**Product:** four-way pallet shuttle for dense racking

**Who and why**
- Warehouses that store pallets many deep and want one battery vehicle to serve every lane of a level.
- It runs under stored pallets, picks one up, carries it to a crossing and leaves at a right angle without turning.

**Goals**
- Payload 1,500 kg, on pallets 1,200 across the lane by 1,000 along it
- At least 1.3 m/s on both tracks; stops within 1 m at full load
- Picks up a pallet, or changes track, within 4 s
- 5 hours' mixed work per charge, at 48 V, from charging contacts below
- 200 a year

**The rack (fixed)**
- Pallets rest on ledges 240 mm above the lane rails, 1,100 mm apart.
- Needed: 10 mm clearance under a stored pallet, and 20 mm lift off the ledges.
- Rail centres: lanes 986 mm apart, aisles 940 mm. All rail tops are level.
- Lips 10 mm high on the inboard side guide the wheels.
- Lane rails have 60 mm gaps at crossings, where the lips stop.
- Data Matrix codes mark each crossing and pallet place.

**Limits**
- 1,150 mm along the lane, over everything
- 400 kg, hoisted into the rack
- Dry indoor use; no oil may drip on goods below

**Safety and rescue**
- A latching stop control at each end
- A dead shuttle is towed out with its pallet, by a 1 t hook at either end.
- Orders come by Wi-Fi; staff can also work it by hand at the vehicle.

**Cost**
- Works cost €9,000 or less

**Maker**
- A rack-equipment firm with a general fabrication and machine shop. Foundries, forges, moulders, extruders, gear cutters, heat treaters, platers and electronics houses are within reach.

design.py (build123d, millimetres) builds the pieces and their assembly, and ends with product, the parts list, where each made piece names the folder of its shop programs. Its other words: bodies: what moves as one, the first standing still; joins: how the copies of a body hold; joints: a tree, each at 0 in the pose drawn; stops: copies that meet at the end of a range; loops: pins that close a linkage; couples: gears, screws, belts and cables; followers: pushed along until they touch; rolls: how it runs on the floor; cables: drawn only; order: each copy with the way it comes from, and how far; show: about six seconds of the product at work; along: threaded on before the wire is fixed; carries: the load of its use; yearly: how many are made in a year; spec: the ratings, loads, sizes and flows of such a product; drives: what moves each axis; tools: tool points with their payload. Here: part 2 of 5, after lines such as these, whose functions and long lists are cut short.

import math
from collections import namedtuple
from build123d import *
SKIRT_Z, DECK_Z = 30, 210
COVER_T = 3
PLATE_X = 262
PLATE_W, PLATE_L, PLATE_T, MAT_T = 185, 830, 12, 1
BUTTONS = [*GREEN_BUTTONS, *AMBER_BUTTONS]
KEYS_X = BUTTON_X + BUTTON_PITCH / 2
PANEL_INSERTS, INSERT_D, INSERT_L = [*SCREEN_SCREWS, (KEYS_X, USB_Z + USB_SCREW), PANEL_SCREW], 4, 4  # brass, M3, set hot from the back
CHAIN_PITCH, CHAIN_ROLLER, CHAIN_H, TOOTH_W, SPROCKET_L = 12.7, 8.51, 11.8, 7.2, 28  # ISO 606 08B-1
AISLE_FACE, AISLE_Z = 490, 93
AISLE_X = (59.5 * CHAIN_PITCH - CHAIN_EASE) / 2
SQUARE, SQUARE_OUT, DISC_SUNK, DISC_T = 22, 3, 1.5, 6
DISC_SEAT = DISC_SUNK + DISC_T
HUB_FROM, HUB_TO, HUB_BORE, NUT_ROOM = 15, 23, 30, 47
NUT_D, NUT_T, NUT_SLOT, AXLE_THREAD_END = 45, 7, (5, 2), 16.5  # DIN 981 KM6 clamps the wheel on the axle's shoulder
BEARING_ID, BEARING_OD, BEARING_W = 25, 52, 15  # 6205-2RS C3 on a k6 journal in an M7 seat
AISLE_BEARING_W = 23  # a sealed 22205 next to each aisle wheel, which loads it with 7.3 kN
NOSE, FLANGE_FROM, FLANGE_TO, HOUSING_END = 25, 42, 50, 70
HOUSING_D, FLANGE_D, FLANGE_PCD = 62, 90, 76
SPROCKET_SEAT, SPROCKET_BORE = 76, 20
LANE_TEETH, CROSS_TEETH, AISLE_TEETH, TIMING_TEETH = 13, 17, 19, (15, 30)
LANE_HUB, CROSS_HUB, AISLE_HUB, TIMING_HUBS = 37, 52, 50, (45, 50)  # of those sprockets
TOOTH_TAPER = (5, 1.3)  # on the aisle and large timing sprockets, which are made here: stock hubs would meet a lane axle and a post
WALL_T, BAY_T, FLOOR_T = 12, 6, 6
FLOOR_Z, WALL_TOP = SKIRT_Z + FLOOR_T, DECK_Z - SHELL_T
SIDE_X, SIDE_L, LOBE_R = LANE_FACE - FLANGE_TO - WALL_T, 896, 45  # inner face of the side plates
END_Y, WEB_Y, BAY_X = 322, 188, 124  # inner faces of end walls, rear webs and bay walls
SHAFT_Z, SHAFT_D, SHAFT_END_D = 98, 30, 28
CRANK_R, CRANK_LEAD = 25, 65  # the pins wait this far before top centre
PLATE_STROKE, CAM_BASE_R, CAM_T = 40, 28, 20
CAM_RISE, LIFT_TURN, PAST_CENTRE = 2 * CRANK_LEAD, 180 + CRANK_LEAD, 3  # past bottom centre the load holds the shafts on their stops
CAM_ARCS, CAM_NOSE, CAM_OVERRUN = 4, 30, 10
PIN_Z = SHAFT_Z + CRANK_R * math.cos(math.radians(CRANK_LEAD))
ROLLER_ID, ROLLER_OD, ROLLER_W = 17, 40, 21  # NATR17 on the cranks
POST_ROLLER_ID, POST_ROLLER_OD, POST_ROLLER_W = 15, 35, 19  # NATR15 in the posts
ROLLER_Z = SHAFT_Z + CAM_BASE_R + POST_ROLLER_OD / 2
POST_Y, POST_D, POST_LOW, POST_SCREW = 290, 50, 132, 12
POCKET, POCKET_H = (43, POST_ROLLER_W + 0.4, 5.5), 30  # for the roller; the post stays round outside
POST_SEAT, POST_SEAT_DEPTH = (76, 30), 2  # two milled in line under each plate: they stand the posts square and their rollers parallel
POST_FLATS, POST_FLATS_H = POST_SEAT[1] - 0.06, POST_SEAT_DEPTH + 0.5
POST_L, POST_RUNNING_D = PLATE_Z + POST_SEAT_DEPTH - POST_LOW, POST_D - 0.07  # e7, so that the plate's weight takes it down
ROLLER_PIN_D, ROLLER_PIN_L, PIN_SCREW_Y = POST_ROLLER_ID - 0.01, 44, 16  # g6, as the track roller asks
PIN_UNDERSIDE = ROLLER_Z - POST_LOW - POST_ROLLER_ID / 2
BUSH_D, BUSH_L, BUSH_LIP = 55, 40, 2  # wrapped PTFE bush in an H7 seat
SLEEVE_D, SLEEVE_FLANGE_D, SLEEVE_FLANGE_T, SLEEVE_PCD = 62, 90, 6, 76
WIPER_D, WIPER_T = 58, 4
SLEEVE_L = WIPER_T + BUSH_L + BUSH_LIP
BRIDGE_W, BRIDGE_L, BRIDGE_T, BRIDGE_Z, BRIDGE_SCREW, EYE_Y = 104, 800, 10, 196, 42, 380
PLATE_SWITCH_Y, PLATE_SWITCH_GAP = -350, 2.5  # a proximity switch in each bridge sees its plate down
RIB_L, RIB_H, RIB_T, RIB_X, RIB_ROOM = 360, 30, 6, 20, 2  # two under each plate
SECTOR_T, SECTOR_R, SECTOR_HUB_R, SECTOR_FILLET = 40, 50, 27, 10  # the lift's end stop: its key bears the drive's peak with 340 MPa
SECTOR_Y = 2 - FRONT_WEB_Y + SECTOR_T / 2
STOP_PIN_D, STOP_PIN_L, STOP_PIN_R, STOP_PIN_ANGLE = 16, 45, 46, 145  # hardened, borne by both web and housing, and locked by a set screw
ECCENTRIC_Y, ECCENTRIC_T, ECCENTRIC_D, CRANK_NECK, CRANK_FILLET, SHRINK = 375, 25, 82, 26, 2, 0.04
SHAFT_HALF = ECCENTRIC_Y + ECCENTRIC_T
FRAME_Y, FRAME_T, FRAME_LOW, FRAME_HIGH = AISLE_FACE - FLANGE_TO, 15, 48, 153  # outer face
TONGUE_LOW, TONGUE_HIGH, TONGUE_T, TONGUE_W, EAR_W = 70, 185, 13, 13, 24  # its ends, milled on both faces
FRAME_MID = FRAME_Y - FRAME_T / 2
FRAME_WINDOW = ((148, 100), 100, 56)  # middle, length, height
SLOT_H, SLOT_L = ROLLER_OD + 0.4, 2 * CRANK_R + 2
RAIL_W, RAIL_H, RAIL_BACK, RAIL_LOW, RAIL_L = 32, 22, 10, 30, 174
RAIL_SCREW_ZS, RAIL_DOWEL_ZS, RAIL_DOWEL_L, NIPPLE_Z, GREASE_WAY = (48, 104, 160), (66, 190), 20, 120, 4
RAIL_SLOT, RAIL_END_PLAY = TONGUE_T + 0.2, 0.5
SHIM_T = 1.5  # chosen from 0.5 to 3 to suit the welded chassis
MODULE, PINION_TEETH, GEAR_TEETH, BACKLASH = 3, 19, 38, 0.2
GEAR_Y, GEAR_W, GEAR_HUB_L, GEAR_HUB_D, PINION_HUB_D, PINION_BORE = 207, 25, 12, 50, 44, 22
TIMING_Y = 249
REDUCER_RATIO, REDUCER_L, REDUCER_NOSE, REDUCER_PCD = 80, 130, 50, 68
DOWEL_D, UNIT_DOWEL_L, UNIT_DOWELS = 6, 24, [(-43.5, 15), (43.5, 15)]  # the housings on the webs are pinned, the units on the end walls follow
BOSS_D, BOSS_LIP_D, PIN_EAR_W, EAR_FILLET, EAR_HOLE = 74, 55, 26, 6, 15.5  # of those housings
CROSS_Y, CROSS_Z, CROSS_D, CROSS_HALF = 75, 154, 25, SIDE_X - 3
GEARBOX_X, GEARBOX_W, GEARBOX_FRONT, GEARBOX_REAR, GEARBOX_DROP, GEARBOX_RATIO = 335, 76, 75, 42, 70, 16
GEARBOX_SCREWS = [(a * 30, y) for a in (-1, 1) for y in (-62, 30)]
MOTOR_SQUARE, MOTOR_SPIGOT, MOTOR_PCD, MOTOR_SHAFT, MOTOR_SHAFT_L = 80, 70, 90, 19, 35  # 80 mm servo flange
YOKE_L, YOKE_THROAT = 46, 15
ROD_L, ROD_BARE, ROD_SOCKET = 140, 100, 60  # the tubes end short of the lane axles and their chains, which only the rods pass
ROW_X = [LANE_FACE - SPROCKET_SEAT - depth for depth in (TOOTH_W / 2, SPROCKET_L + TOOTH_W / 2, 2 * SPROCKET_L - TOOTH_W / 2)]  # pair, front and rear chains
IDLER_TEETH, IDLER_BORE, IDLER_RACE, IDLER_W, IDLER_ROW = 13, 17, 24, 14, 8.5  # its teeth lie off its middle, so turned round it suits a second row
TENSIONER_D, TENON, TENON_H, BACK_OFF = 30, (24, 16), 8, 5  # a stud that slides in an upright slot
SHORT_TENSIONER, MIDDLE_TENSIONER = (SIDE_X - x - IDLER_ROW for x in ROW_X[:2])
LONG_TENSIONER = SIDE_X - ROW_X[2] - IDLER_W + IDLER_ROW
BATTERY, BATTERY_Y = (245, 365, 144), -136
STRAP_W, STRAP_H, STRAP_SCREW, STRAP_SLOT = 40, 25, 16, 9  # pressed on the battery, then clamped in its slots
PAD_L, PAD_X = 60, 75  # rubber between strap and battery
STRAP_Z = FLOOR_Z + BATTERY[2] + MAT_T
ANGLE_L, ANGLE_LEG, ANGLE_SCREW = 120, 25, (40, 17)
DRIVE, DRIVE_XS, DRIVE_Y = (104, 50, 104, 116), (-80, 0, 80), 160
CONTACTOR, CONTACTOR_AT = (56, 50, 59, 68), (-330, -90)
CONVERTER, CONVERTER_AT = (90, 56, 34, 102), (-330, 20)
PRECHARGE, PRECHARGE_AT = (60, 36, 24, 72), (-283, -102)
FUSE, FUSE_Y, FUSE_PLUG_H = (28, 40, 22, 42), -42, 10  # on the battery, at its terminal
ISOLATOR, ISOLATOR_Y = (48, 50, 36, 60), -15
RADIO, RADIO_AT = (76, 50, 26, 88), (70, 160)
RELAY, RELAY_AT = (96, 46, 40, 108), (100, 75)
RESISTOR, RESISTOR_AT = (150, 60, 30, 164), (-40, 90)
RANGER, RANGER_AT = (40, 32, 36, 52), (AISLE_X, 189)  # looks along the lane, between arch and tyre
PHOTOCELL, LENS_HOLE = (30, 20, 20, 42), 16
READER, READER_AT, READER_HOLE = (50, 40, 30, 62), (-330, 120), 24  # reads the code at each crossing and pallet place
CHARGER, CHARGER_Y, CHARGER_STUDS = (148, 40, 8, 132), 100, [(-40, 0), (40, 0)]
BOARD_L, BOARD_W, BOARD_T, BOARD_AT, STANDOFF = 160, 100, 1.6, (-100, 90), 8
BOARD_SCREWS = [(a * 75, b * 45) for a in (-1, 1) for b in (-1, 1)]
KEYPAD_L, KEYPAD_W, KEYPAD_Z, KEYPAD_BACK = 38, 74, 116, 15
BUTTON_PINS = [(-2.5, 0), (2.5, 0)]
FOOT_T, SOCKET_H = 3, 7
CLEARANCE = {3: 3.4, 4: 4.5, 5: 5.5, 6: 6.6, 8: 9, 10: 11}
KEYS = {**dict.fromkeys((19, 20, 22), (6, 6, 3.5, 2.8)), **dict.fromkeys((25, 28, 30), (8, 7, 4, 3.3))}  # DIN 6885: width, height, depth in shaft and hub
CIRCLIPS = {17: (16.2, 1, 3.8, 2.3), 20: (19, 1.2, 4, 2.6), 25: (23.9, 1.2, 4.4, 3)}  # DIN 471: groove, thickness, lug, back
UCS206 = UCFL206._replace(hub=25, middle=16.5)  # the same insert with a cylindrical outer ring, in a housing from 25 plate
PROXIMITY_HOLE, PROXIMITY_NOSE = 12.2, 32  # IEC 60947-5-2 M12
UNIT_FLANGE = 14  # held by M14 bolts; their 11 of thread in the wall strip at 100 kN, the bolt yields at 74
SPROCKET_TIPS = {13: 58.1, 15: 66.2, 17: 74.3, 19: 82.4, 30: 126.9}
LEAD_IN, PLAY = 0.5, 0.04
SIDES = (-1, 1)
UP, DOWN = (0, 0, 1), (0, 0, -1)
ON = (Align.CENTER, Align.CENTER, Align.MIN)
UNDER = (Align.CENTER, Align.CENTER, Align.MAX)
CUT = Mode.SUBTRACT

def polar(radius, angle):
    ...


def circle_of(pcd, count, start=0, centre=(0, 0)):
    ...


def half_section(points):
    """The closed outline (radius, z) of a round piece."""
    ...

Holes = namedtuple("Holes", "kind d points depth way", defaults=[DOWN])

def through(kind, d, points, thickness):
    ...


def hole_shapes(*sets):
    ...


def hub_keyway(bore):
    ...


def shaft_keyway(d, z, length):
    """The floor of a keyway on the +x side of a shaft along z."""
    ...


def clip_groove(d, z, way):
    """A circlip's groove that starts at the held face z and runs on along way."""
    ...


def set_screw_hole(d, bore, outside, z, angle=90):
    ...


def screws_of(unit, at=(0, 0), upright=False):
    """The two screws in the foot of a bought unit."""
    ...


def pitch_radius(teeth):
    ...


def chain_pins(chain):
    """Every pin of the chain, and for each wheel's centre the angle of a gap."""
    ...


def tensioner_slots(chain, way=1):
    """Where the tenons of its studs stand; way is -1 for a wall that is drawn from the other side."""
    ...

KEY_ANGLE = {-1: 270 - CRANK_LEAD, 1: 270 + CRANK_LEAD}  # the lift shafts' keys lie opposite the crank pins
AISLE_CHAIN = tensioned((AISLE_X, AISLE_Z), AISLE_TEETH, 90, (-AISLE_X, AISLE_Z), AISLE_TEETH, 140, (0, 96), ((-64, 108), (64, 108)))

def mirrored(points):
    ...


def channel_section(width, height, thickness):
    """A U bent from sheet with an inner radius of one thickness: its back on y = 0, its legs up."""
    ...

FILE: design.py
def housing_profile(outer_w):
    """outer_w: the width of the bearing next to the wheel."""
    r, pilot, seat, lip, c = HOUSING_D / 2, (HOUSING_D - PLAY) / 2, (BEARING_OD - 0.01) / 2, BEARING_OD / 2 - 3, LEAD_IN
    return [(r - c, -NOSE), (seat + c, -NOSE), (seat, -NOSE - c), (seat, -NOSE - outer_w), (lip, -NOSE - outer_w),
            (lip, BEARING_W - HOUSING_END), (seat, BEARING_W - HOUSING_END), (seat, c - HOUSING_END), (seat + c, -HOUSING_END),
            (pilot - c, -HOUSING_END), (pilot, c - HOUSING_END), (pilot, -FLANGE_TO), (FLANGE_D / 2, -FLANGE_TO),
            (FLANGE_D / 2, -FLANGE_FROM), (r, -FLANGE_FROM), (r, -NOSE - c)]


HOUSING_HOLES = [Holes("drill", CLEARANCE[6], [(x, y, -FLANGE_FROM) for x, y in circle_of(FLANGE_PCD, 4, 45)], FLANGE_TO - FLANGE_FROM)]


def make_housing(outer_w):
    with BuildPart() as housing:
        revolve(half_section(housing_profile(outer_w)), Axis.Z)
        add(hole_shapes(*HOUSING_HOLES), mode=CUT)
    return housing.part


def make_wheel_housing():
    return make_housing(BEARING_W)


def make_aisle_housing():
    return make_housing(AISLE_BEARING_W)


WHEEL_SEAT_D, JOURNAL_D = HUB_BORE - 0.04, BEARING_ID + 0.01  # the wheel slides on, is turned until its threads meet the disc's holes, and is clamped


def axle_profile(sprockets):
    """From the square end to the end that carries one or two sprockets."""
    seat, journal, tail, c = WHEEL_SEAT_D, JOURNAL_D, SPROCKET_BORE - 0.02, LEAD_IN
    held = SPROCKET_SEAT + sprockets * SPROCKET_L
    sized = lambda points, nominal, d: [(d / 2 if r == nominal / 2 else r, z) for r, z in points]
    return [(0, SQUARE_OUT), (seat / 2 - c, SQUARE_OUT), (seat / 2, SQUARE_OUT - c),
            (seat / 2, -HUB_TO), (18, -HUB_TO), (18, 0.5 - NOSE), (16, 0.5 - NOSE), (16, -NOSE), (journal / 2, -NOSE),
            *sized(clip_groove(BEARING_ID, -HOUSING_END, -1), BEARING_ID, journal),
            (journal / 2, c - SPROCKET_SEAT), (journal / 2 - c, -SPROCKET_SEAT),
            (tail / 2, -SPROCKET_SEAT), *sized(clip_groove(SPROCKET_BORE, -held, -1), SPROCKET_BORE, tail),
            (tail / 2, c - held - 3), (tail / 2 - c, -held - 3), (0, -held - 3)]


def axle_key(sprockets):
    """Middle and length."""
    return -SPROCKET_SEAT - sprockets * SPROCKET_L / 2, sprockets * SPROCKET_L - 6


def make_axle(sprockets):
    with BuildPart() as axle:
        revolve(half_section(axle_profile(sprockets)), Axis.Z)
        with BuildSketch(Plane.XY.offset(-DISC_SEAT)):
            Circle(HUB_BORE)
            Rectangle(SQUARE, SQUARE, mode=CUT)
        extrude(amount=DISC_SEAT + SQUARE_OUT, mode=CUT)
        extrude(shaft_keyway(SPROCKET_BORE, *axle_key(sprockets)), SPROCKET_BORE, mode=CUT)
    return axle.part


def make_short_axle():
    return make_axle(1)


def make_long_axle():
    return make_axle(2)


# ======== Track change ========
FRAME_END = SIDE_X - SHIM_T - RAIL_BACK - RAIL_END_PLAY


def frame_outline():
    shoulder = AISLE_X + FLANGE_D / 2 + 2
    with BuildSketch() as outline:
        with BuildLine():
            half = [(shoulder, FRAME_LOW - 2), (shoulder, TONGUE_LOW), (FRAME_END, TONGUE_LOW), (FRAME_END, TONGUE_HIGH),
                    (FRAME_END - EAR_W, TONGUE_HIGH), (FRAME_END - 2 * EAR_W, FRAME_HIGH)]
            Polyline(*half, *[(-x, z) for x, z in reversed(half)], close=True)
        make_face()
        fillet(outline.vertices(), 3)
        with Locations(*mirrored([FRAME_WINDOW[0]])):
            SlotOverall(*FRAME_WINDOW[1:], mode=CUT)
        add(tensioner_slots(AISLE_CHAIN), mode=CUT)
    return outline.sketch


FRAME_SLOTS = mirrored([(PLATE_X, PIN_Z)])
FRAME_HOLES = [
    through("bore", HOUSING_D, mirrored([(AISLE_X, AISLE_Z)]), FRAME_T),
    through("tap", 6, mirrored(circle_of(FLANGE_PCD, 4, 45, (AISLE_X, AISLE_Z))), FRAME_T),
]


def make_frame():
    with BuildPart() as frame:
        extrude(frame_outline(), FRAME_T)
        with BuildSketch(), Locations(*FRAME_SLOTS):
            SlotCenterToCenter(SLOT_L, SLOT_H)  # the crank rollers run here
        extrude(amount=FRAME_T, mode=CUT)
        with Locations(*[(s * FRAME_END, 0, z) for s in SIDES for z in (0, FRAME_T)]):
            Box(2 * TONGUE_W, 2 * DECK_Z, FRAME_T - TONGUE_T, mode=CUT)
        add(hole_shapes(*FRAME_HOLES), mode=CUT)
    return frame.part


def along_rail(*heights):
    return [(z - RAIL_LOW, 0) for z in heights]


RAIL_HOLES = [through("tap", 6, along_rail(*RAIL_SCREW_ZS), RAIL_BACK), through("ream", DOWEL_D, along_rail(*RAIL_DOWEL_ZS), RAIL_BACK),
              through("drill", GREASE_WAY, along_rail(NIPPLE_Z), RAIL_BACK)]


def make_slide_rail():
    with BuildPart() as rail:
        Box(RAIL_L, RAIL_W, RAIL_H, align=(Align.MIN, Align.CENTER, Align.MIN))
        with Locations((0, 0, RAIL_BACK)):
            Box(RAIL_L, RAIL_SLOT, RAIL_H, align=(Align.MIN, Align.CENTER, Align.MIN), mode=CUT)
        chamfer(rail.edges().filter_by(Axis.X).group_by(Axis.Z)[-1].filter_by(lambda edge: abs(edge.center().Y) < RAIL_SLOT), LEAD_IN)
        add(hole_shapes(*RAIL_HOLES), mode=CUT)
    return rail.part


def rail_shim_outline():
    with BuildSketch() as outline:
        RectangleRounded(RAIL_L, RAIL_W, 2, align=(Align.MIN, Align.CENTER))
        with Locations(*along_rail(*RAIL_SCREW_ZS, *RAIL_DOWEL_ZS, NIPPLE_Z)):
            Circle(CLEARANCE[6] / 2, mode=CUT)
    return outline.sketch


def make_rail_shim():
    with BuildPart() as shim:
        extrude(rail_shim_outline(), SHIM_T)
    return shim.part


def hub_profile(bore, steps):
    """A bored hub from z = 0 up; steps: (diameter, top) of its outside."""
    outside, z = [], 0
    for d, top in steps:
        outside += [(d / 2, z), (d / 2, top)]
        z = top
    return [*outside, (bore / 2 + LEAD_IN, z), (bore / 2, z - LEAD_IN), (bore / 2, LEAD_IN), (bore / 2 + LEAD_IN, 0)]


CRANK_COLLAR = FRAME_MID - ROLLER_W / 2 - SHAFT_HALF


def ring_seat(bore, start, width):
    """The end of a stud, from its tip back to its shoulder at z = start: it holds a ring of this width behind a circlip."""
    held = start + width
    return [(0, held + 3), (bore / 2 - LEAD_IN, held + 3), (bore / 2, held + 3 - LEAD_IN), *clip_groove(bore, held, 1)[::-1], (bore / 2, start)]


CRANK_PROFILE = [*ring_seat(ROLLER_ID, ECCENTRIC_T + CRANK_COLLAR, ROLLER_W), (CRANK_NECK / 2, ECCENTRIC_T + CRANK_COLLAR),
                 (CRANK_NECK / 2, ECCENTRIC_T), (0, ECCENTRIC_T)]


def make_eccentric():
    """Disc and crank pin are one piece, which is shrunk on the shaft over a key."""
    with BuildPart() as crank:
        Cylinder(ECCENTRIC_D / 2, ECCENTRIC_T, align=ON)
        revolve(Pos(-CRANK_R, 0, 0) * half_section(CRANK_PROFILE), Axis((-CRANK_R, 0, 0), UP))
        fillet(crank.edges().filter_by(GeomType.CIRCLE).filter_by_position(Axis.Z, ECCENTRIC_T, ECCENTRIC_T).sort_by(SortBy.RADIUS)[0], CRANK_FILLET)
        Cylinder(SHAFT_END_D / 2, ECCENTRIC_T + CRANK_COLLAR, align=ON, mode=CUT)
        Cone(SHAFT_END_D / 2 + LEAD_IN, SHAFT_END_D / 2, LEAD_IN, align=ON, mode=CUT)
        extrude(hub_keyway(SHAFT_END_D), ECCENTRIC_T, mode=CUT)
    return crank.part


def lift_shaft_profile():
    end = (SHAFT_END_D + SHRINK) / 2
    half = [(0, SHAFT_HALF), (end - LEAD_IN, SHAFT_HALF), (end, SHAFT_HALF - LEAD_IN), (end, ECCENTRIC_Y),
            (SHAFT_D / 2 - LEAD_IN, ECCENTRIC_Y), (SHAFT_D / 2, ECCENTRIC_Y - LEAD_IN)]
    return half + [(r, -z) for r, z in reversed(half)]


ECCENTRIC_KEYS = [(SHAFT_END_D, e * (ECCENTRIC_Y + ECCENTRIC_T / 2), 22) for e in SIDES]  # shaft, middle, length
CAM_KEYS = [(SHAFT_D, e * POST_Y, 28) for e in SIDES]
GEAR_KEY = (SHAFT_D, (GEAR_Y + TIMING_Y + SPROCKET_L) / 2, 63)
SECTOR_KEY = (SHAFT_D, SECTOR_Y, SECTOR_T + KEYS[SHAFT_D][0])  # a square-ended key lies in its straight part
LIFT_SHAFT_KEYS = [*ECCENTRIC_KEYS, *CAM_KEYS, GEAR_KEY, SECTOR_KEY]


def make_lift_shaft():
    with BuildPart() as shaft:
        revolve(half_section(lift_shaft_profile()), Axis.Z)
        for d, z, length in LIFT_SHAFT_KEYS:
            extrude(shaft_keyway(d, z, length), d, mode=CUT)
    return shaft.part


def gear_outline(teeth):
    """Involute teeth, 20 degrees, one on +x."""
    pitch = MODULE * teeth / 2
    base, root, tip = pitch * math.cos(math.radians(20)), pitch - 1.25 * MODULE, pitch + MODULE
    involute = lambda r: math.degrees(math.tan(math.acos(base / r)) - math.acos(base / r))
    half = lambda r: math.degrees((math.pi * MODULE / 2 - BACKLASH) / 2 / pitch) + involute(pitch) - involute(max(r, base))
    low = max(base, root + 1.2)
    flank = [low + (tip - low) * part for part in (0, 0.15, 0.4, 0.7, 1)]
    foot = half(low) + math.degrees(1 / root)
    with BuildSketch() as outline:
        with BuildLine():
            for a in (k * 360 / teeth for k in range(teeth)):
                for s in SIDES:
                    Spline(*[polar(r, a + s * half(r)) for r in flank])
                    SagittaArc(polar(root, a + s * foot), polar(low, a + s * half(low)), -0.3 * s)
                ThreePointArc(polar(tip, a - half(tip)), polar(tip, a), polar(tip, a + half(tip)))
                Line(polar(root, a + foot), polar(root, a + 360 / teeth - foot))
        make_face()
    return outline.sketch


def gear_blank(teeth, hub, bore):
    return hub_profile(bore, [(MODULE * (teeth + 2), GEAR_W), (hub, GEAR_W + GEAR_HUB_L)])


def gear_holes(hub, bore):
    return [set_screw_hole(6, bore, hub / 2, GEAR_W + GEAR_HUB_L / 2)]


def make_spur(teeth, hub, bore):
    with BuildPart() as gear:
        extrude(gear_outline(teeth), GEAR_W)
        revolve(half_section(hub_profile(bore, [(hub, GEAR_W + GEAR_HUB_L)])), Axis.Z)
        Cylinder(bore / 2, GEAR_W, align=ON, mode=CUT)
        Cone(bore / 2 + LEAD_IN, bore / 2, LEAD_IN, align=ON, mode=CUT)
        extrude(hub_keyway(bore), GEAR_W + GEAR_HUB_L, mode=CUT)
        add(hole_shapes(*gear_holes(hub, bore)), mode=CUT)
    return gear.part


def make_lift_gear():
    return make_spur(GEAR_TEETH, GEAR_HUB_D, SHAFT_D)


def make_lift_pinion():
    return make_spur(PINION_TEETH, PINION_HUB_D, PINION_BORE)


def sprocket_blank(teeth, hub, bore):
    tip, (length, taper) = SPROCKET_TIPS[teeth] / 2, TOOTH_TAPER
    return [(tip - length, 0), (tip, taper), (tip, TOOTH_W - taper), (tip - length, TOOTH_W),
            *hub_profile(bore, [(2 * tip, TOOTH_W), (hub, SPROCKET_L)])[2:]]


def make_milled_sprocket(teeth, hub, bore, screw=False):
    with BuildPart() as sprocket:
        revolve(half_section(sprocket_blank(teeth, hub, bore)), Axis.Z)
        extrude(sprocket_outline(teeth, 0), SPROCKET_L, mode=Mode.INTERSECT)
        extrude(hub_keyway(bore), SPROCKET_L, mode=CUT)
        if screw:
            add(hole_shapes(sprocket_screw(hub, bore)), mode=CUT)
    return sprocket.part


def make_aisle_sprocket():
    return make_milled_sprocket(AISLE_TEETH, AISLE_HUB, SPROCKET_BORE)


def make_large_timing_sprocket():
    return make_milled_sprocket(TIMING_TEETH[1], TIMING_HUBS[1], SHAFT_D, screw=True)


def flange_outline(unit):
    """The oval flange of a two-bolt housing."""
    ear = (unit.length - unit.bolts) / 2
    lean = math.degrees(math.acos((unit.width - 2 * ear) / unit.bolts))
    big, small = polar(unit.width / 2, lean), polar(ear, lean) + Vector(unit.bolts / 2, 0)
    with BuildSketch() as outline:
        Circle(unit.width / 2)
        with GridLocations(unit.bolts, 0, 2, 1):
            Circle(ear)
        Polygon(*[(a * p.X, b * p.Y) for a, b, pair in ((1, 1, (small, big)), (-1, 1, (big, small)), (-1, -1, (small, big)),
                                                        (1, -1, (big, small))) for p in pair], align=None)
    return outline.sketch


def pinned_housing_outline():
    """A third ear takes the tail of the stop pin."""
    with BuildSketch() as outline:
        add(flange_outline(UCS206))
        with Locations((0, STOP_PIN_R / 2)):
            SlotCenterToCenter(STOP_PIN_R, PIN_EAR_W, rotation=90)
        fillet(outline.vertices().filter_by(lambda v: abs(abs(v.X) - PIN_EAR_W / 2) < 0.01 and 0 < v.Y < UCS206.width / 2), EAR_FILLET)
    return outline.sketch


INSERT_SEAT_D, INSERT_Z = UCS206.seat - 0.01, UCS206.middle - UCS206.outer / 2  # M7
PINNED_HOUSING_HOLES = [through("drill", EAR_HOLE, circle_of(UCS206.bolts, 2), UNIT_FLANGE), through("ream", DOWEL_D, UNIT_DOWELS, UNIT_FLANGE),
                        through("ream", STOP_PIN_D, [(0, STOP_PIN_R)], UNIT_FLANGE),
                        Holes("bore", INSERT_SEAT_D, [(0, 0, UCS206.hub)], UCS206.hub - INSERT_Z)]
STOP_PIN_SCREW = set_screw_hole(6, 2 * STOP_PIN_R + STOP_PIN_D, STOP_PIN_R + PIN_EAR_W / 2, UNIT_FLANGE / 2)


def make_pinned_housing():
    """Its seat and its pin holes come from one set-up, so it sets the gears' centre distance."""
    with BuildPart() as housing:
        extrude(pinned_housing_outline(), UNIT_FLANGE)
        Cylinder(BOSS_D / 2, UCS206.hub, align=ON)
        Cylinder(BOSS_LIP_D / 2, UCS206.hub, align=ON, mode=CUT)
        add(hole_shapes(*PINNED_HOUSING_HOLES, STOP_PIN_SCREW), mode=CUT)
    return housing.part


# ======== Pallet lift ========
def cam_outline():
    """A flat leaves the base circle, arcs of growing radius lift at an even rate, and a nose leads into the dwell; a second
    flat leads back. The keyway on +x is under the roller at bottom centre."""
    top, start, step = CAM_BASE_R + PLATE_STROKE, -LIFT_TURN, (CAM_RISE - CAM_NOSE) / CAM_ARCS
    half_step = math.tan(math.radians(step / 2))
    rate = PLATE_STROKE / (2 * CAM_ARCS * half_step + math.tan(math.radians(CAM_NOSE / 2)))  # mm a radian
    heights = [CAM_BASE_R + 2 * k * rate * half_step for k in range(CAM_ARCS + 1)]
    joints = [polar(height, start + k * step) + polar(rate, start + k * step + 90) for k, height in enumerate(heights)]
    back = polar(PLATE_STROKE, CAM_OVERRUN) + polar(CAM_BASE_R, CAM_OVERRUN + 90)
    with BuildSketch() as outline:
        with BuildLine():
            Line(polar(CAM_BASE_R, start), joints[0])
            for here, there, height in zip(joints, joints[1:], heights):
                RadiusArc(here, there, -height - rate * half_step)
            RadiusArc(joints[-1], polar(top, start + CAM_RISE), rate / math.sin(math.radians(CAM_NOSE)) - top)
            RadiusArc(polar(top, start + CAM_RISE), polar(top, CAM_OVERRUN), -top)
            RadiusArc(polar(top, CAM_OVERRUN), back, -CAM_BASE_R)
            Line(back, polar(CAM_BASE_R, CAM_OVERRUN + 90))
            RadiusArc(polar(CAM_BASE_R, CAM_OVERRUN + 90), polar(CAM_BASE_R, start), -CAM_BASE_R)
        make_face()
    return outline.sketch


CAM_CLAMPS = [(44, -10), (-4, -44)]  # hold it while its track is milled
CAM_HOLES = [through("bore", SHAFT_D, [(0, 0)], CAM_T), set_screw_hole(6, SHAFT_D, CAM_BASE_R + 1.5, CAM_T / 2),
             through("drill", CLEARANCE[6], CAM_CLAMPS, CAM_T)]


def make_cam():
    with BuildPart() as cam:
        extrude(cam_outline(), CAM_T)
        extrude(hub_keyway(SHAFT_D), CAM_T, mode=CUT)
        add(hole_shapes(*CAM_HOLES), mode=CUT)
    return cam.part


def sector_outline():
    """Keyed like a cam. One flank meets the stop pin if the shaft overruns its zero, the other just past bottom centre."""
    at_zero = STOP_PIN_ANGLE - KEY_ANGLE[1] + 360
    low, high = at_zero + LIFT_TURN + PAST_CENTRE - 360, at_zero - CAM_OVERRUN
    apex = polar(STOP_PIN_D / 2 / math.sin(math.radians((high - low) / 2)), (low + high) / 2)
    with BuildSketch() as outline:
        Polygon(apex, *[apex + polar(2 * SECTOR_R, angle) for angle in (low, (low + high) / 2, high)], align=None)
        Circle(SECTOR_R, mode=Mode.INTERSECT)
        Circle(SECTOR_HUB_R)
        fillet(outline.vertices().filter_by(lambda v: abs(math.hypot(v.X, v.Y) - SECTOR_HUB_R) < 0.01 and v.Y > 1), SECTOR_FILLET)
    return outline.sketch


SECTOR_CLAMPS = [(1, 38), (-24, 29)]  # hold it while its flanks are milled
SECTOR_HOLES = [through("bore", SHAFT_D, [(0, 0)], SECTOR_T), set_screw_hole(6, SHAFT_D, SECTOR_HUB_R, SECTOR_T / 2, 270),
                through("drill", CLEARANCE[6], SECTOR_CLAMPS, SECTOR_T)]


def make_stop_sector():
    with BuildPart() as sector:
        extrude(sector_outline(), SECTOR_T)
        extrude(hub_keyway(SHAFT_D), SECTOR_T, mode=CUT)
        add(hole_shapes(*SECTOR_HOLES), mode=CUT)
    return sector.part


def rod_profile(d, low, high):
    return [(0, high), (d / 2 - LEAD_IN, high), (d / 2, high - LEAD_IN), (d / 2, low + LEAD_IN), (d / 2 - LEAD_IN, low), (0, low)]


POST_PROFILE = rod_profile(POST_RUNNING_D, 0, POST_L)
POST_HOLES = [Holes("blind tap", 8, [(0, s * POST_SCREW, POST_L) for s in SIDES], 18),
              Holes("ream", POST_ROLLER_ID, [(0, POST_D / 2, ROLLER_Z - POST_LOW)], POST_D, (0, -1, 0)),
              Holes("tap", 6, [(0, PIN_SCREW_Y, 0)], PIN_UNDERSIDE + 1.5, UP)]


def pocket_outline():
    with BuildSketch() as outline:
        RectangleRounded(*POCKET)
    return outline.sketch


def make_post():
    with BuildPart() as post:
        revolve(half_section(POST_PROFILE), Axis.Z)
        extrude(pocket_outline(), POCKET_H, mode=CUT)
        with Locations(*[(s * (POST_FLATS + POST_D) / 2, 0, POST_L) for s in SIDES]):
            Box(POST_D, POST_D, POST_FLATS_H, align=UNDER, mode=CUT)
        add(hole_shapes(*POST_HOLES), mode=CUT)
    return post.part


ROLLER_PIN_PROFILE = rod_profile(ROLLER_PIN_D, -ROLLER_PIN_L / 2, ROLLER_PIN_L / 2)


def make_roller_pin():
    with BuildPart() as pin:
        revolve(half_section(ROLLER_PIN_PROFILE), Axis.Z)
    return pin.part


def sleeve_profile():
    body, seat, lip, c = (SLEEVE_D - PLAY) / 2, BUSH_D / 2, POST_D / 2 + 0.5, LEAD_IN
    return [(SLEEVE_FLANGE_D / 2, 0), (WIPER_D / 2, 0), (WIPER_D / 2, -WIPER_T), (seat + c, -WIPER_T), (seat, -WIPER_T - c),
            (seat, BUSH_LIP - SLEEVE_L), (lip, BUSH_LIP - SLEEVE_L), (lip, -SLEEVE_L),
            (body - c, -SLEEVE_L), (body, c - SLEEVE_L), (body, -SLEEVE_FLANGE_T), (SLEEVE_FLANGE_D / 2, -SLEEVE_FLANGE_T)]


SLEEVE_HOLES = [Holes("sunk", 5, [(x, y, 0) for x, y in circle_of(SLEEVE_PCD, 4, 45)], SLEEVE_FLANGE_T)]


def make_post_sleeve():
    with BuildPart() as sleeve:
        revolve(half_section(sleeve_profile()), Axis.Z)
        add(hole_shapes(*SLEEVE_HOLES), mode=CUT)
    return sleeve.part


def bridge_outline():
    """Carries both sleeves of a plate, and closes the deck's opening over the gears and chains."""
    with BuildSketch() as outline:
        RectangleRounded(BRIDGE_W, BRIDGE_L, 3)
        with GridLocations(2 * RIB_X, 0, 2, 1):
            RectangleRounded(RIB_T + 2 * RIB_ROOM, RIB_L + 2 * RIB_ROOM, RIB_ROOM, mode=CUT)
    return outline.sketch


BRIDGE_SCREWS = mirrored([(BRIDGE_SCREW, e * (END_Y + WALL_T / 2)) for e in SIDES])
BRIDGE_HOLES = [through("bore", SLEEVE_D, [(0, e * POST_Y) for e in SIDES], BRIDGE_T),
                through("tap", 5, [p for e in SIDES for p in circle_of(SLEEVE_PCD, 4, 45, (0, e * POST_Y))], BRIDGE_T),
                through("drill", CLEARANCE[6], BRIDGE_SCREWS, BRIDGE_T),
                through("drill", PROXIMITY_HOLE, [(0, PLATE_SWITCH_Y)], BRIDGE_T),
                through("tap", 10, [(0, e * EYE_Y) for e in SIDES], BRIDGE_T)]  # for DIN 580 M10 eye bolts


def make_bridge():
    with BuildPart() as bridge:
        extrude(bridge_outline(), BRIDGE_T)
        add(hole_shapes(*BRIDGE_HOLES), mode=CUT)
    return bridge.part

def plate_outline():
    with BuildSketch() as outline:
        RectangleRounded(PLATE_W, PLATE_L, 2)
    return outline.sketch


def post_seats():
    with BuildSketch() as seats, GridLocations(0, 2 * POST_Y, 1, 2):
        SlotOverall(*POST_SEAT, rotation=90)
    return seats.sketch


# The posts slide along their seats to the pitch of the bushes, and the screws are tightened there.
PLATE_SCREWS = [(0, e * POST_Y + s * POST_SCREW) for e in SIDES for s in SIDES]  # under the mat
PLATE_SCREW_HOLE, PLATE_COUNTERBORE = 10, (18, 5)
PLATE_CLAMPS = [(0, e * 235) for e in SIDES]  # hold it while its seats are milled
PLATE_HOLES = [through("drill", PLATE_SCREW_HOLE, PLATE_SCREWS, PLATE_T),
               Holes("counterbore", PLATE_COUNTERBORE[0], [(x, y, PLATE_T) for x, y in PLATE_SCREWS], PLATE_COUNTERBORE[1]),
               through("drill", CLEARANCE[6], PLATE_CLAMPS, PLATE_T),
               through("tap", 8, [(0, 0)], PLATE_T)]  # for a DIN 580 M8 eye bolt


def make_lifting_plate():
    with BuildPart() as plate:
        extrude(plate_outline(), PLATE_T)
        extrude(post_seats(), POST_SEAT_DEPTH, mode=CUT)
        chamfer([edge for wire in plate.faces().sort_by(Axis.Z)[0].inner_wires() for edge in wire.edges()], LEAD_IN)
        add(hole_shapes(*PLATE_HOLES), mode=CUT)
    return plate.part


def rib_outline():
    with BuildSketch() as outline:
        Rectangle(RIB_L, RIB_H, align=(Align.CENTER, Align.MAX))
        chamfer(outline.vertices().group_by(Axis.Y)[0], RIB_H / 2)
    return outline.sketch


def make_plate_rib():
    with BuildPart() as rib:
        extrude(rib_outline(), RIB_T)
    return rib.part


def mat_outline():
    with BuildSketch() as outline:
        add(plate_outline())
        Circle(CLEARANCE[8] / 2, mode=CUT)  # over the eye bolt's thread
    return outline.sketch


def make_mat():
    with BuildPart() as mat:
        extrude(mat_outline(), MAT_T)
    return mat.part


# ======== Travel drive, battery holders, boards ========
DOUBLE_X = (ROW_X[1] + ROW_X[2]) / 2
DOUBLE_KEYS, GEARBOX_KEY = [(CROSS_D, s * DOUBLE_X, 25) for s in SIDES], (CROSS_D, GEARBOX_X, 63)
CROSS_SHAFT_KEYS = [*DOUBLE_KEYS, GEARBOX_KEY]
CROSS_SHAFT_PROFILE = rod_profile(CROSS_D, -CROSS_HALF, CROSS_HALF)


def make_cross_shaft():
    with BuildPart() as shaft:
        revolve(half_section(CROSS_SHAFT_PROFILE), Axis.Z)
        for d, z, length in CROSS_SHAFT_KEYS:
            extrude(shaft_keyway(d, z, length), d, mode=CUT)
    return shaft.part


def tensioner_profile(length):
    return [*ring_seat(IDLER_BORE, length, IDLER_W), (TENSIONER_D / 2, length), (TENSIONER_D / 2, -TENON_H), (0, -TENON_H)]


def tenon_outline():
    with BuildSketch() as outline:
        SlotOverall(*TENON)
    return outline.sketch


TENSIONER_HOLES = [Holes("blind tap", 10, [(0, 0, -TENON_H)], 16, UP)]


def make_tensioner(length):
    """The stud of an idler; z = 0 lies on the wall. Its tenon can't turn in the slot, so one spanner clamps it from outside."""
    with BuildPart() as stud:
        revolve(half_section(tensioner_profile(length)), Axis.Z)
        with BuildSketch():
            Circle(TENSIONER_D)
            add(tenon_outline(), mode=CUT)
        extrude(amount=-TENON_H, mode=CUT)
        add(hole_shapes(*TENSIONER_HOLES), mode=CUT)
    return stud.part


def make_long_tensioner():
    return make_tensioner(LONG_TENSIONER)


def make_middle_tensioner():
    return make_tensioner(MIDDLE_TENSIONER)


def make_short_tensioner():
    return make_tensioner(SHORT_TENSIONER)


STRAP_HOLES = [through("tap", 3, screws_of(PHOTOCELL), COVER_T)]


def make_strap():
    with BuildPart() as strap:
        extrude(Plane.XZ * channel_section(2 * BAY_X, STRAP_H, COVER_T), STRAP_W / 2, both=True)
        with BuildSketch(Plane.YZ), Locations((0, STRAP_SCREW)):
            SlotOverall(STRAP_SLOT, CLEARANCE[5], rotation=90)
        extrude(amount=BAY_X, both=True, mode=CUT)
        add(hole_shapes(*STRAP_HOLES), mode=CUT)
    return strap.part


def pad_outline():
    with BuildSketch() as outline:
        RectangleRounded(PAD_L, STRAP_W, 2)
    return outline.sketch


def make_battery_pad():
    with BuildPart() as pad:
        extrude(pad_outline(), MAT_T)
    return pad.part


def make_battery_stop():
    with BuildPart() as angle:
        with BuildSketch(Plane.YZ):
            RectangleRounded(2 * ANGLE_LEG, 2 * ANGLE_LEG, 2 * COVER_T, align=Align.MIN)
            with Locations((COVER_T, COVER_T)):
                RectangleRounded(2 * ANGLE_LEG, 2 * ANGLE_LEG, COVER_T, align=Align.MIN, mode=CUT)
            Rectangle(ANGLE_LEG, ANGLE_LEG, align=Align.MIN, mode=Mode.INTERSECT)
        extrude(amount=ANGLE_L / 2, both=True)
        with Locations(*mirrored([ANGLE_SCREW])):
            Cylinder(CLEARANCE[5] / 2, COVER_T, align=ON, mode=CUT)
    return angle.part


def make_controller_board():
    with BuildPart() as board:
        with BuildSketch():
            Rectangle(BOARD_L, BOARD_W)
            with Locations(*BOARD_SCREWS):
                Circle(1.6, mode=CUT)
        extrude(amount=BOARD_T)
    return board.part


KEYPAD_BUTTONS = [(KEYS_X - x, z - KEYPAD_Z) for x, z in BUTTONS]  # seen from behind
KEYPAD_PINS = [BUTTON_PINS] * len(BUTTONS)


def make_keypad_board():
    with BuildPart() as board:
        with BuildSketch():
            Rectangle(KEYPAD_L, KEYPAD_W)
            for button, pins in zip(KEYPAD_BUTTONS, KEYPAD_PINS):
                with Locations(button), Locations(*pins):
                    Circle(0.6, mode=CUT)
        extrude(amount=BOARD_T)
    return board.part


# ======== Bought: fasteners and machine elements ========
def key_socket(flats, z):
    with BuildSketch(Plane.XY.offset(z)) as socket:
        RegularPolygon(flats / 2, 6, major_radius=False)
    return socket.sketch


def make_cap_screw(d, length):
    head = {3: 5.5, 4: 7, 5: 8.5, 6: 10}[d]
    with BuildPart() as screw:
        Cylinder(head / 2, d, align=ON)
        Cylinder(d / 2, length, align=UNDER)
        extrude(key_socket(0.8 * d, d), -d / 2, mode=CUT)
    return screw.part


def make_button_screw(d, length):
    with BuildPart() as screw:
        revolve(half_section([(0, 0.55 * d), (0.4 * d, 0.55 * d), (0.85 * d, 0.22 * d), (0.95 * d, 0.08 * d),
                              (0.95 * d, 0), (d / 2, 0), (d / 2, -length), (0, -length)]), Axis.Z)
        extrude(key_socket(0.62 * d, 0.55 * d), -d / 3, mode=CUT)
    return screw.part


def make_countersunk_screw(d, length):
    with BuildPart() as screw:
        revolve(half_section([(0, 0), (1.12 * d, 0), (d / 2, -0.62 * d), (d / 2, -length), (0, -length)]), Axis.Z)
        extrude(key_socket(0.62 * d, 0), -0.44 * d, mode=CUT)
    return screw.part


def make_set_screw(d, length):
    with BuildPart() as screw:
        revolve(half_section([(0, 0), (d / 2, 0), (d / 2, 0.6 - length), (d / 2 - 0.6, -length), (0, -length)]), Axis.Z)
        extrude(key_socket(d / 2, 0), -0.4 * length, mode=CUT)
    return screw.part


def make_bolt(d, length):
    flats, height = {10: (16, 6.4), 14: (21, 8.8)}[d]
    with BuildPart() as bolt:
        extrude(key_socket(flats, 0), height)
        Cylinder(d / 2, length, align=UNDER)
    return bolt.part


def make_dowel(d, length):
    with BuildPart() as dowel:
        Cylinder(d / 2, length, align=ON)
        chamfer(dowel.edges().filter_by(GeomType.CIRCLE), d / 10)
    return dowel.part


def make_grease_nipple():
    with BuildPart() as nipple:
        revolve(half_section([(1, 10.5), (1.6, 10.5), (3.25, 7.9), (3.25, 6.8), (2.45, 5.8), (2.45, 4.4), (3, 3), (3, -5.5), (1, -5.5)]), Axis.Z)
        extrude(key_socket(7, 0), 3)
    return nipple.part


def make_nut(d, flats, height):
    with BuildPart() as nut:
        extrude(key_socket(flats, 0), height)
        Cylinder(d / 2, height, align=ON, mode=CUT)
    return nut.part


def make_clinch_nut(d, shank, body, height):
    with BuildPart() as nut:
        revolve(half_section([(d / 2, -0.9), (shank / 2, -0.9), (shank / 2, 0), (body / 2, 0), (body / 2, height), (d / 2, height)]), Axis.Z)
    return nut.part


def make_panel_insert():
    with BuildPart() as insert:
        revolve(half_section([(1.5, 0), (INSERT_D / 2, 0), (INSERT_D / 2, -INSERT_L), (1.5, -INSERT_L)]), Axis.Z)
    return insert.part


def make_standoff():
    with BuildPart() as standoff:
        extrude(key_socket(5.5, 0), STANDOFF)
        Cylinder(1.5, 6, align=UNDER)
        with Locations((0, 0, STANDOFF)):
            Cylinder(1.5, 6, align=UNDER, mode=CUT)
    return standoff.part


def make_key(shaft, length):
    with BuildPart() as key:
        with BuildSketch():
            SlotOverall(length, KEYS[shaft][0])
        extrude(amount=KEYS[shaft][1])
    return key.part


def make_square_key(shaft, length):
    with BuildPart() as key:
        Box(length, *KEYS[shaft][:2], align=ON)
    return key.part


def make_wheel_nut():
    width, depth = NUT_SLOT
    with BuildPart() as nut:
        with BuildSketch():
            Circle(NUT_D / 2)
            Circle(HUB_BORE / 2, mode=CUT)
            with PolarLocations(NUT_D / 2, 4):
                Rectangle(2 * depth, width, mode=CUT)
        extrude(amount=NUT_T)
    return nut.part


def make_circlip(shaft):
    groove, thick, lug, back = CIRCLIPS[shaft]
    with BuildPart() as ring:
        with BuildSketch():
            with Locations((0, 0.2 * back)):
                Circle(groove / 2 + 0.8 * back)
            Rectangle(12, groove, align=(Align.CENTER, Align.MAX))
            Circle(groove / 2 + lug, mode=Mode.INTERSECT)
            Circle(groove / 2, mode=CUT)
            Rectangle(4, groove, align=(Align.CENTER, Align.MAX), mode=CUT)
            with Locations(*mirrored([(4, -math.sqrt((groove / 2 + lug / 2) ** 2 - 16))])):
                Circle(0.9, mode=CUT)
        extrude(amount=thick)
    return ring.part


def make_ring(inside, outside, width):
    with BuildPart() as ring:
        Cylinder(outside / 2, width, align=ON)
        Cylinder(inside / 2, width, align=ON, mode=CUT)
    return ring.part


def make_unit_housing(unit):
    """The cast housing of a flanged bearing unit, with the insert's outer ring."""
    with BuildPart() as housing:
        with BuildSketch():
            add(flange_outline(unit))
            with GridLocations(unit.bolts, 0, 2, 1):
                Circle(8, mode=CUT)
        extrude(amount=UNIT_FLANGE)
        with Locations((0, 0, UNIT_FLANGE)):
            Cone(unit.width / 2 - 2, 0.46 * unit.width, unit.hub - UNIT_FLANGE, align=ON)
        Cylinder(0.43 * unit.width, unit.middle - unit.outer / 2, align=ON, mode=CUT)
        with Locations((0, 0, unit.middle + unit.outer / 2 - 1)):
            Cylinder(unit.seat / 2 - 4, unit.hub, align=ON, mode=CUT)
        Cylinder(unit.rim / 2 + 0.05, unit.hub, align=ON, mode=CUT)
    return housing.part


def grub_holes(unit):
    return [set_screw_hole(6, unit.bore, unit.rim / 2, unit.middle - unit.short + unit.inner - 4, angle) for angle in (30, 150)]


def make_unit_inner_ring(unit):
    with BuildPart() as ring:
        with Locations((0, 0, unit.middle - unit.short)):
            Cylinder(unit.rim / 2, unit.inner, align=ON)
            Cylinder(unit.bore / 2, unit.inner, align=ON, mode=CUT)
        add(hole_shapes(*grub_holes(unit)), mode=CUT)
    return ring.part


def sprocket_outline(teeth, turn):
    """A tooth gap lies at the angle turn."""
    seat, flank, p, half = 0.505 * CHAIN_ROLLER, 0.12 * CHAIN_ROLLER * (teeth + 2), pitch_radius(teeth), 70 - 45 / teeth
    end, centre = Vector(p, 0) + polar(seat, 180 - half), Vector(p, 0) + polar(seat + flank, 180 - half)
    r = SPROCKET_TIPS[teeth] / 2
    tip = math.degrees(math.atan2(centre.Y, centre.X) - math.acos((centre.length ** 2 + r ** 2 - flank ** 2) / (2 * centre.length * r)))
    with BuildSketch() as outline:
        with BuildLine():
            for a in (turn + k * 360 / teeth for k in range(teeth)):
                ends = [Vector(end.X, s * end.Y).rotate(Axis.Z, a) for s in SIDES]
                ThreePointArc(ends[0], polar(p - seat, a), ends[1])
                for s, point in zip(SIDES, ends):
                    RadiusArc(point, polar(r, a + s * tip), -s * flank)
                Line(polar(r, a + tip), polar(r, a + 360 / teeth - tip))
        make_face()
    return outline.sketch


def make_sprocket(teeth, hub, bore, turn=0, rows=1, screw=False):
    with BuildPart() as sprocket:
        for z in (0, SPROCKET_L - TOOTH_W)[:rows]:
            extrude(Plane.XY.offset(z) * sprocket_outline(teeth, turn), TOOTH_W)
        Cylinder(hub / 2, SPROCKET_L, align=ON)
        Cylinder(bore / 2, SPROCKET_L, align=ON, mode=CUT)
        extrude(hub_keyway(bore), SPROCKET_L, mode=CUT)
        if screw:
            add(hole_shapes(sprocket_screw(hub, bore, rows)), mode=CUT)
    return sprocket.part


def make_idler():
    """The toothed ring of an idler sprocket, with its bearing's outer ring."""
    with BuildPart() as idler:
        extrude(Plane.XY.offset(IDLER_ROW - TOOTH_W / 2) * sprocket_outline(IDLER_TEETH, 0), TOOTH_W)
        with Locations((0, 0, 1)):
            Cylinder(LANE_HUB / 2, IDLER_W - 2, align=ON)
        Cylinder(IDLER_RACE / 2 + 0.05, IDLER_W, align=ON, mode=CUT)
    return idler.part


def sprocket_screw(hub, bore, rows=1):
    return set_screw_hole(6, bore, hub / 2, SPROCKET_L / 2 if rows == 2 else SPROCKET_L - 8)


def make_chain(chain):
    """Inner links with their rollers, and the outer plates between them."""
    pins = chain_pins(chain)[0]
    links = [Location((p + q) / 2, (0, 0, math.degrees(math.atan2(q.Y - p.Y, q.X - p.X)))) for p, q in zip(pins, pins[1:] + pins[:1])]
    with BuildPart() as inner:
        with BuildSketch(Plane.XY.offset(3.9), Plane.XY.offset(-5.65)):
            SlotCenterToCenter(CHAIN_PITCH, CHAIN_H)
        extrude(amount=1.75)
        with GridLocations(CHAIN_PITCH, 0, 2, 1):
            Cylinder(CHAIN_ROLLER / 2, 7.8)
    with BuildPart() as outer:
        with BuildSketch(Plane.XY.offset(5.65), Plane.XY.offset(-7.25)):
            SlotCenterToCenter(CHAIN_PITCH, CHAIN_H - 1.4)
        extrude(amount=1.6)
    return Part(Compound([solid.moved(place) for k, place in enumerate(links) for solid in (outer if k % 2 else inner).solids()]).wrapped)


def fork_sketch():
    """The two ears of a universal joint's yoke, seen along their pin."""
    with BuildSketch(Plane.YZ) as ears:
        Circle(8)
        Rectangle(16, YOKE_THROAT + 1, align=(Align.CENTER, Align.MIN))
        Circle(4.52, mode=CUT)
    return ears.sketch


YOKE_SCREW = set_screw_hole(6, SPROCKET_BORE + 5, 20, 33, 0)


def make_yoke(kind, length=0):
    """A yoke about its cross: with a keyed hub, a hexagon tube or the hexagon rod that slides in it."""
    with BuildPart() as yoke:
        extrude(fork_sketch(), 18, both=True)
        Box(20.2, 20, 2 * YOKE_THROAT, mode=CUT)
        Cylinder(18, 2 * YOKE_L, mode=Mode.INTERSECT)
        with Locations((0, 0, YOKE_THROAT)):
            if kind == "hub":
                Cylinder(20, YOKE_L - YOKE_THROAT, align=ON)
                Cylinder(SPROCKET_BORE / 2, YOKE_L, align=ON, mode=CUT)
            else:
                Cone(18, 11, 13, align=ON)
            if kind == "tube":
                Cylinder(11, length - ROD_BARE - YOKE_THROAT, align=ON)
        if kind == "hub":
            extrude(Plane.XY.offset(YOKE_THROAT) * hub_keyway(SPROCKET_BORE), YOKE_L, mode=CUT)
            add(hole_shapes(YOKE_SCREW), mode=CUT)
        elif kind == "tube":
            extrude(key_socket(14.1, length - ROD_BARE), -ROD_SOCKET, mode=CUT)
        else:
            extrude(key_socket(14, YOKE_THROAT), ROD_L)
    return yoke.part


def make_joint_cross():
    with BuildPart() as cross:
        Box(20, 10, 10)
        Box(10, 20, 10)
        Cylinder(4.5, 35, rotation=(0, 90, 0))
        Cylinder(4.5, 35, rotation=(90, 0, 0))
    return cross.part


# ======== Bought: motors and gearboxes ========
def motor_plugs(length):
    """Power with brake, and encoder: on the motor's +x side."""
    return [(MOTOR_SQUARE / 2 + 12, 0, 52 - length), (MOTOR_SQUARE / 2 + 12, 0, 22 - length)]


def make_motor_case(length):
    with BuildPart() as case:
        with BuildSketch():
            RectangleRounded(MOTOR_SQUARE, MOTOR_SQUARE, 6)
            with Locations(*circle_of(MOTOR_PCD, 4, 45)):
                Circle(3.3, mode=CUT)
        extrude(amount=-8)
        with BuildSketch(Plane.XY.offset(-8)) as stator:
            Rectangle(MOTOR_SQUARE - 1, MOTOR_SQUARE - 1)
            chamfer(stator.vertices(), 24)
        extrude(amount=34 - length)
        with Locations((0, 0, -length)):
            Cylinder(MOTOR_SQUARE / 2 - 1, 26, align=ON)  # cover of brake and encoder
        Cylinder(MOTOR_SPIGOT / 2 - 0.015, 3, align=ON)
        for plug, d in zip(motor_plugs(length), (20, 16)):
            with Locations(Location(plug, (0, 90, 0))):
                Cylinder(d / 2, 16, align=UNDER)
        revolve(half_section([(0, 3), (9.55, 3), (9.55, -15), (22.5, -15), (22.5, 60 - length),
                              (7.55, 60 - length), (7.55, 20 - length), (0, 20 - length)]), Axis.Z, mode=CUT)
    return case.part


def make_motor_rotor(length):
    with BuildPart() as rotor:
        revolve(half_section([(0, MOTOR_SHAFT_L), (MOTOR_SHAFT / 2, MOTOR_SHAFT_L), (MOTOR_SHAFT / 2, -15.1), (22, -15.1),
                              (22, 60.1 - length), (7.5, 60.1 - length), (7.5, 21 - length), (0, 21 - length)]), Axis.Z)
        extrude(shaft_keyway(MOTOR_SHAFT, 20, 25), KEYS[MOTOR_SHAFT][1])  # its key
    return rotor.part


def make_input_sleeve():
    """A gearbox's input, keyed on the motor's shaft; z = 0 is the motor's flange."""
    with BuildPart() as sleeve:
        revolve(half_section([(MOTOR_SHAFT / 2, 5), (15, 5), (15, 38), (8, 41.8), (0, 41.8), (0, 36), (MOTOR_SHAFT / 2, 36)]), Axis.Z)
        extrude(hub_keyway(MOTOR_SHAFT), 36, mode=CUT)
    return sleeve.part


def motor_taps(flange):
    return Holes("tap", 6, [tuple(flange.from_local_coords(point)) for point in circle_of(MOTOR_PCD, 4, 45)], 14, tuple(flange.z_dir))


def motor_seat(flange):
    """What a gearbox leaves free for the motor and the input, from the motor's flange plane."""
    with BuildPart(mode=Mode.PRIVATE) as room:
        revolve(half_section([(0, 0), (MOTOR_SPIGOT / 2, 0), (MOTOR_SPIGOT / 2, 3.5), (13, 3.5), (13, 4.9),
                              (15.05, 4.9), (15.05, 38.1), (8.1, 41.9), (8.1, 44), (0, 44)]), Axis.Z)
    return [flange * room.part, *hole_shapes(motor_taps(flange))]


REDUCER_FLANGE = Plane.XY.offset(-REDUCER_L)
REDUCER_TAPS = Holes("tap", 6, [(x, y, 0) for x, y in circle_of(REDUCER_PCD, 4, 45)], 12)
REDUCER_SHAFT = TIMING_Y + SPROCKET_L - WEB_Y
REDUCER_CARRIER = [(PINION_BORE / 2, -12), (30, -12), (30, -40), (PINION_BORE / 2, -40), (PINION_BORE / 2, 42 - REDUCER_L), (0, 42 - REDUCER_L)]


def make_reducer_case():
    with BuildPart() as case:
        Cylinder(MOTOR_SQUARE / 2, REDUCER_L - 30, align=UNDER)
        with BuildSketch(Plane.XY.offset(-REDUCER_L)):
            RectangleRounded(MOTOR_SQUARE, MOTOR_SQUARE, 6)
        extrude(amount=30)
        Cylinder((REDUCER_NOSE - PLAY) / 2, 18, align=ON)
        revolve(half_section([(0, 18), (PINION_BORE / 2 + 0.05, 18),
                              *[(r + 0.05 * (r > 0), z + (0.1 if z == -12 else -0.1)) for r, z in REDUCER_CARRIER]]), Axis.Z, mode=CUT)
        add(motor_seat(REDUCER_FLANGE) + hole_shapes(REDUCER_TAPS), mode=CUT)
    return case.part


def make_reducer_output():
    with BuildPart() as shaft:
        revolve(half_section([(0, REDUCER_SHAFT), (PINION_BORE / 2, REDUCER_SHAFT), *REDUCER_CARRIER]), Axis.Z)
        extrude(shaft_keyway(PINION_BORE, REDUCER_SHAFT - 32.5, 63), KEYS[PINION_BORE][1])  # its key
    return shaft.part


GEARBOX_FLANGE = Plane((0, -GEARBOX_FRONT, 0), (-1, 0, 0), (0, 1, 0))
GEARBOX_TAPS = Holes("tap", 6, [(x, y, FLOOR_Z - CROSS_Z) for x, y in GEARBOX_SCREWS], 14, UP)
AISLE_SHAFT_ENDS = {-1: -GEARBOX_FRONT - 2, 1: GEARBOX_REAR + 2}


def make_gearbox_case():
    """About the cross shaft's axis."""
    with BuildPart() as case:
        with BuildSketch(Plane.YZ) as side:
            with BuildLine():
                Polyline((-GEARBOX_FRONT, FLOOR_Z - CROSS_Z), (GEARBOX_REAR, FLOOR_Z - CROSS_Z),
                         (GEARBOX_REAR, MOTOR_SQUARE / 2), (-GEARBOX_FRONT, MOTOR_SQUARE / 2), close=True)
            make_face()
            fillet(side.vertices().group_by(Axis.Y)[-1].sort_by(Axis.X)[-1], 40)
        extrude(amount=GEARBOX_W / 2, both=True)
        with Locations(*[Plane((s * GEARBOX_W / 2, y, -GEARBOX_DROP), (0, 1, 0), (s, 0, 0)) for s in SIDES for y in (-58, -30, 26)]):
            Box(22, 52, 12, mode=CUT)  # between the ribs
        Cylinder(20.05, GEARBOX_W, rotation=(0, 90, 0), mode=CUT)
        Cylinder(33.6, 24.2, rotation=(0, 90, 0), mode=CUT)
        with Locations((0, 0, -GEARBOX_DROP)):
            Cylinder(12.55, 3 * GEARBOX_FRONT, rotation=(90, 0, 0), mode=CUT)
            Cylinder(37.4, 24.2, rotation=(90, 0, 0), mode=CUT)
        add(motor_seat(GEARBOX_FLANGE) + hole_shapes(GEARBOX_TAPS), mode=CUT)
    return case.part


def make_gearbox_lane_output():
    with BuildPart() as hollow:
        Cylinder(20, GEARBOX_W)
        Cylinder(33, 24)
        Cylinder(CROSS_D / 2, GEARBOX_W, mode=CUT)
        extrude(hub_keyway(CROSS_D), GEARBOX_W, both=True, mode=CUT)
    return hollow.part


def make_gearbox_aisle_output():
    stub = YOKE_L - YOKE_THROAT - 6
    with BuildPart() as shaft:
        Cylinder(36.8, 24)
        for e, shoulder in AISLE_SHAFT_ENDS.items():
            revolve(half_section([(0, 0), (12.5, 0), (12.5, shoulder), (SPROCKET_BORE / 2, shoulder),
                                  (SPROCKET_BORE / 2, shoulder + e * stub), (0, shoulder + e * stub)]), Axis.Z)
            extrude(shaft_keyway(SPROCKET_BORE, shoulder + e * stub / 2, 22), KEYS[SPROCKET_BORE][1])  # its keys
    return shaft.part


# ======== Bought: electrics. A plug is (its cable's end, the way that it points, its diameter) ========
def top_plugs(unit, spots):
    return [((x, y, unit[2] + 10), UP, d) for x, y, d in spots]


def end_plugs(unit, z, d, sides=SIDES):
    return [((0, s * (unit[1] / 2 + 5), z), (0, s, 0), d) for s in sides]


DRIVE_SOCKETS = {"48 V in": (-5, 10, 18), "48 V on": (-5, -10, 18), "motor": (-35, 10, 18), "bus in": (20, 10, 12), "bus on": (20, -10, 12),
                 "encoder": (-40, -15, 12), "safe torque off": (40, 10, 12), "chopper": (40, -10, 14)}
DRIVE_PLUGS = top_plugs(DRIVE, DRIVE_SOCKETS.values())
CONTACTOR_SOCKETS = {"in": (15, 10, 18), "out": (-15, 10, 18), "coil and mirror contact": (-10, -15, 12), "both studs": (4, -15, 12),
                     "tap ahead of the contacts": (20, -15, 12)}
CONTACTOR_PLUGS = top_plugs(CONTACTOR, CONTACTOR_SOCKETS.values())
PRECHARGE_PLUGS = top_plugs(PRECHARGE, [(-20, 6, 12), (2, 6, 12), (16, 6, 12)])  # safety relay, coil and mirror contact, both studs
CONVERTER_PLUGS = top_plugs(CONVERTER, [(-30, 0, 14), (30, 0, 14)])
RADIO_PLUGS = top_plugs(RADIO, [(-25, 0, 12), (10, 0, 8), (25, 0, 8)])
RELAY_PLUGS = [((x, RELAY[1] / 2 + 7, 26), (0, 1, 0), 12) for x in (-40, -20, 0, 20, 40)]
RESISTOR_PLUGS = [((x, RESISTOR[1] / 2 + 5, 16), (0, 1, 0), d) for x, d in ((-40, 14), (-62, 10))]  # resistor, thermostat
FUSE_PLUGS, ISOLATOR_PLUGS = end_plugs(FUSE, FUSE_PLUG_H, 16), end_plugs(ISOLATOR, 27, 16)
RANGER_PLUGS = [((-RANGER[0] / 2 - 10, 10, 26), (-1, 0, 0), 9)]
PHOTOCELL_PLUGS, READER_PLUGS = end_plugs(PHOTOCELL, 12, 10, [1]), top_plugs(READER, [(0, 0, 12)])
BATTERY_PLUGS = [((x, BATTERY[1] / 2 - 1.5, BATTERY[2] + 10), (0, 1, 0), d) for x, d in ((-45, 12), (40, 20), (90, 12))]  # on and off, charge, data
BATTERY_PLUGS += [((0, BATTERY[1] / 2 - 48.5, STRAP_Z + COVER_T + FUSE_PLUG_H - FLOOR_Z), (0, -1, 0), 20)]  # power
SCREEN_PLUGS = [((x, 58, -30), DOWN, 10) for x in (-100, -60)]


def foot(unit, screw):
    length, width, _, pitch = unit
    with BuildSketch() as plate:
        RectangleRounded(pitch + 12, min(width, 40), 2)
        with Locations(*screws_of(unit)):
            Circle(CLEARANCE[screw] / 2, mode=CUT)
    return plate.sketch


def plug_shapes(plugs):
    """Each plug in its socket."""
    shapes = []
    for point, way, d in plugs:
        with BuildPart(mode=Mode.PRIVATE) as plug:
            revolve(half_section([(0, 0), (d / 2 - 1.5, 0), (d / 2 - 1.5, -3), (d / 2, -3), (d / 2, -14), (0, -14)]), Axis.Z)
        shapes.append(Plane(point, z_dir=way) * plug.part)
    return shapes


def make_cased(unit, plugs, fins=0, lens=0, screw=4):
    """A unit in a case on a foot; lens: 1 if it looks away from its foot, -1 if through it."""
    length, width, height, _ = unit
    with BuildPart() as case:
        with BuildSketch():
            RectangleRounded(length, width, 2)
        extrude(amount=height)
        extrude(foot(unit, screw), FOOT_T)
        if fins:
            with Locations((0, -width / 2, height / 2 + 2)), GridLocations(length / (fins + 1), 0, fins, 1):
                Box(length / (fins + 1) / 2, 8, height - 10, mode=CUT)
        if lens:
            with Locations((0, 0, height * (lens > 0))):
                Cylinder(6, 2, mode=CUT)
        add(plug_shapes(plugs))
    return case.part


def make_isolator():
    with BuildPart() as switch:
        add(make_cased(ISOLATOR, ISOLATOR_PLUGS))
        with Locations((0, 0, ISOLATOR[2])):
            Cylinder(18, 5, align=ON)
            Box(8, 40, 18, align=ON)
    return switch.part


def make_battery():
    with BuildPart() as battery:
        with BuildSketch():
            RectangleRounded(*BATTERY[:2], 5)
        extrude(amount=BATTERY[2])
        with Locations(*[(0, e * 110, BATTERY[2]) for e in SIDES]):
            Box(110, 30, 40, mode=CUT)  # recessed handles
            Box(110, 10, 8, align=UNDER)
        with Locations((0, BATTERY[1] / 2 - 25, BATTERY[2])):
            Box(210, 22, 25, align=ON)  # socket block
        add(plug_shapes(BATTERY_PLUGS))
    return battery.part


def make_proximity_switch():
    with BuildPart() as switch:
        revolve(half_section([(0, -PROXIMITY_NOSE), (6, -PROXIMITY_NOSE), (6, 10), (4.5, 10), (4.5, 16), (0, 16)]), Axis.Z)
    return switch.part


def make_charging_block():
    with BuildPart() as block:
        with BuildSketch():
            RectangleRounded(*CHARGER[:2], 4)
            with Locations(*screws_of(CHARGER)):
                Circle(CLEARANCE[4] / 2, mode=CUT)
        extrude(amount=FOOT_T)
        with Locations(*CHARGER_STUDS):
            Cylinder(7.5, FLOOR_T + 2, align=UNDER)  # insulates the studs from the floor
            Cylinder(4, 3 * FLOOR_T, mode=CUT)
    return block.part


def make_charging_pad():
    with BuildPart() as pad:
        with Locations((0, 0, FOOT_T)):
            Box(32, CHARGER[1] - 6, CHARGER[2], align=ON)
            Cylinder(4, FOOT_T + FLOOR_T + 6, align=UNDER)
        chamfer(pad.edges().group_by(Axis.Z)[-1], 2)
    return pad.part
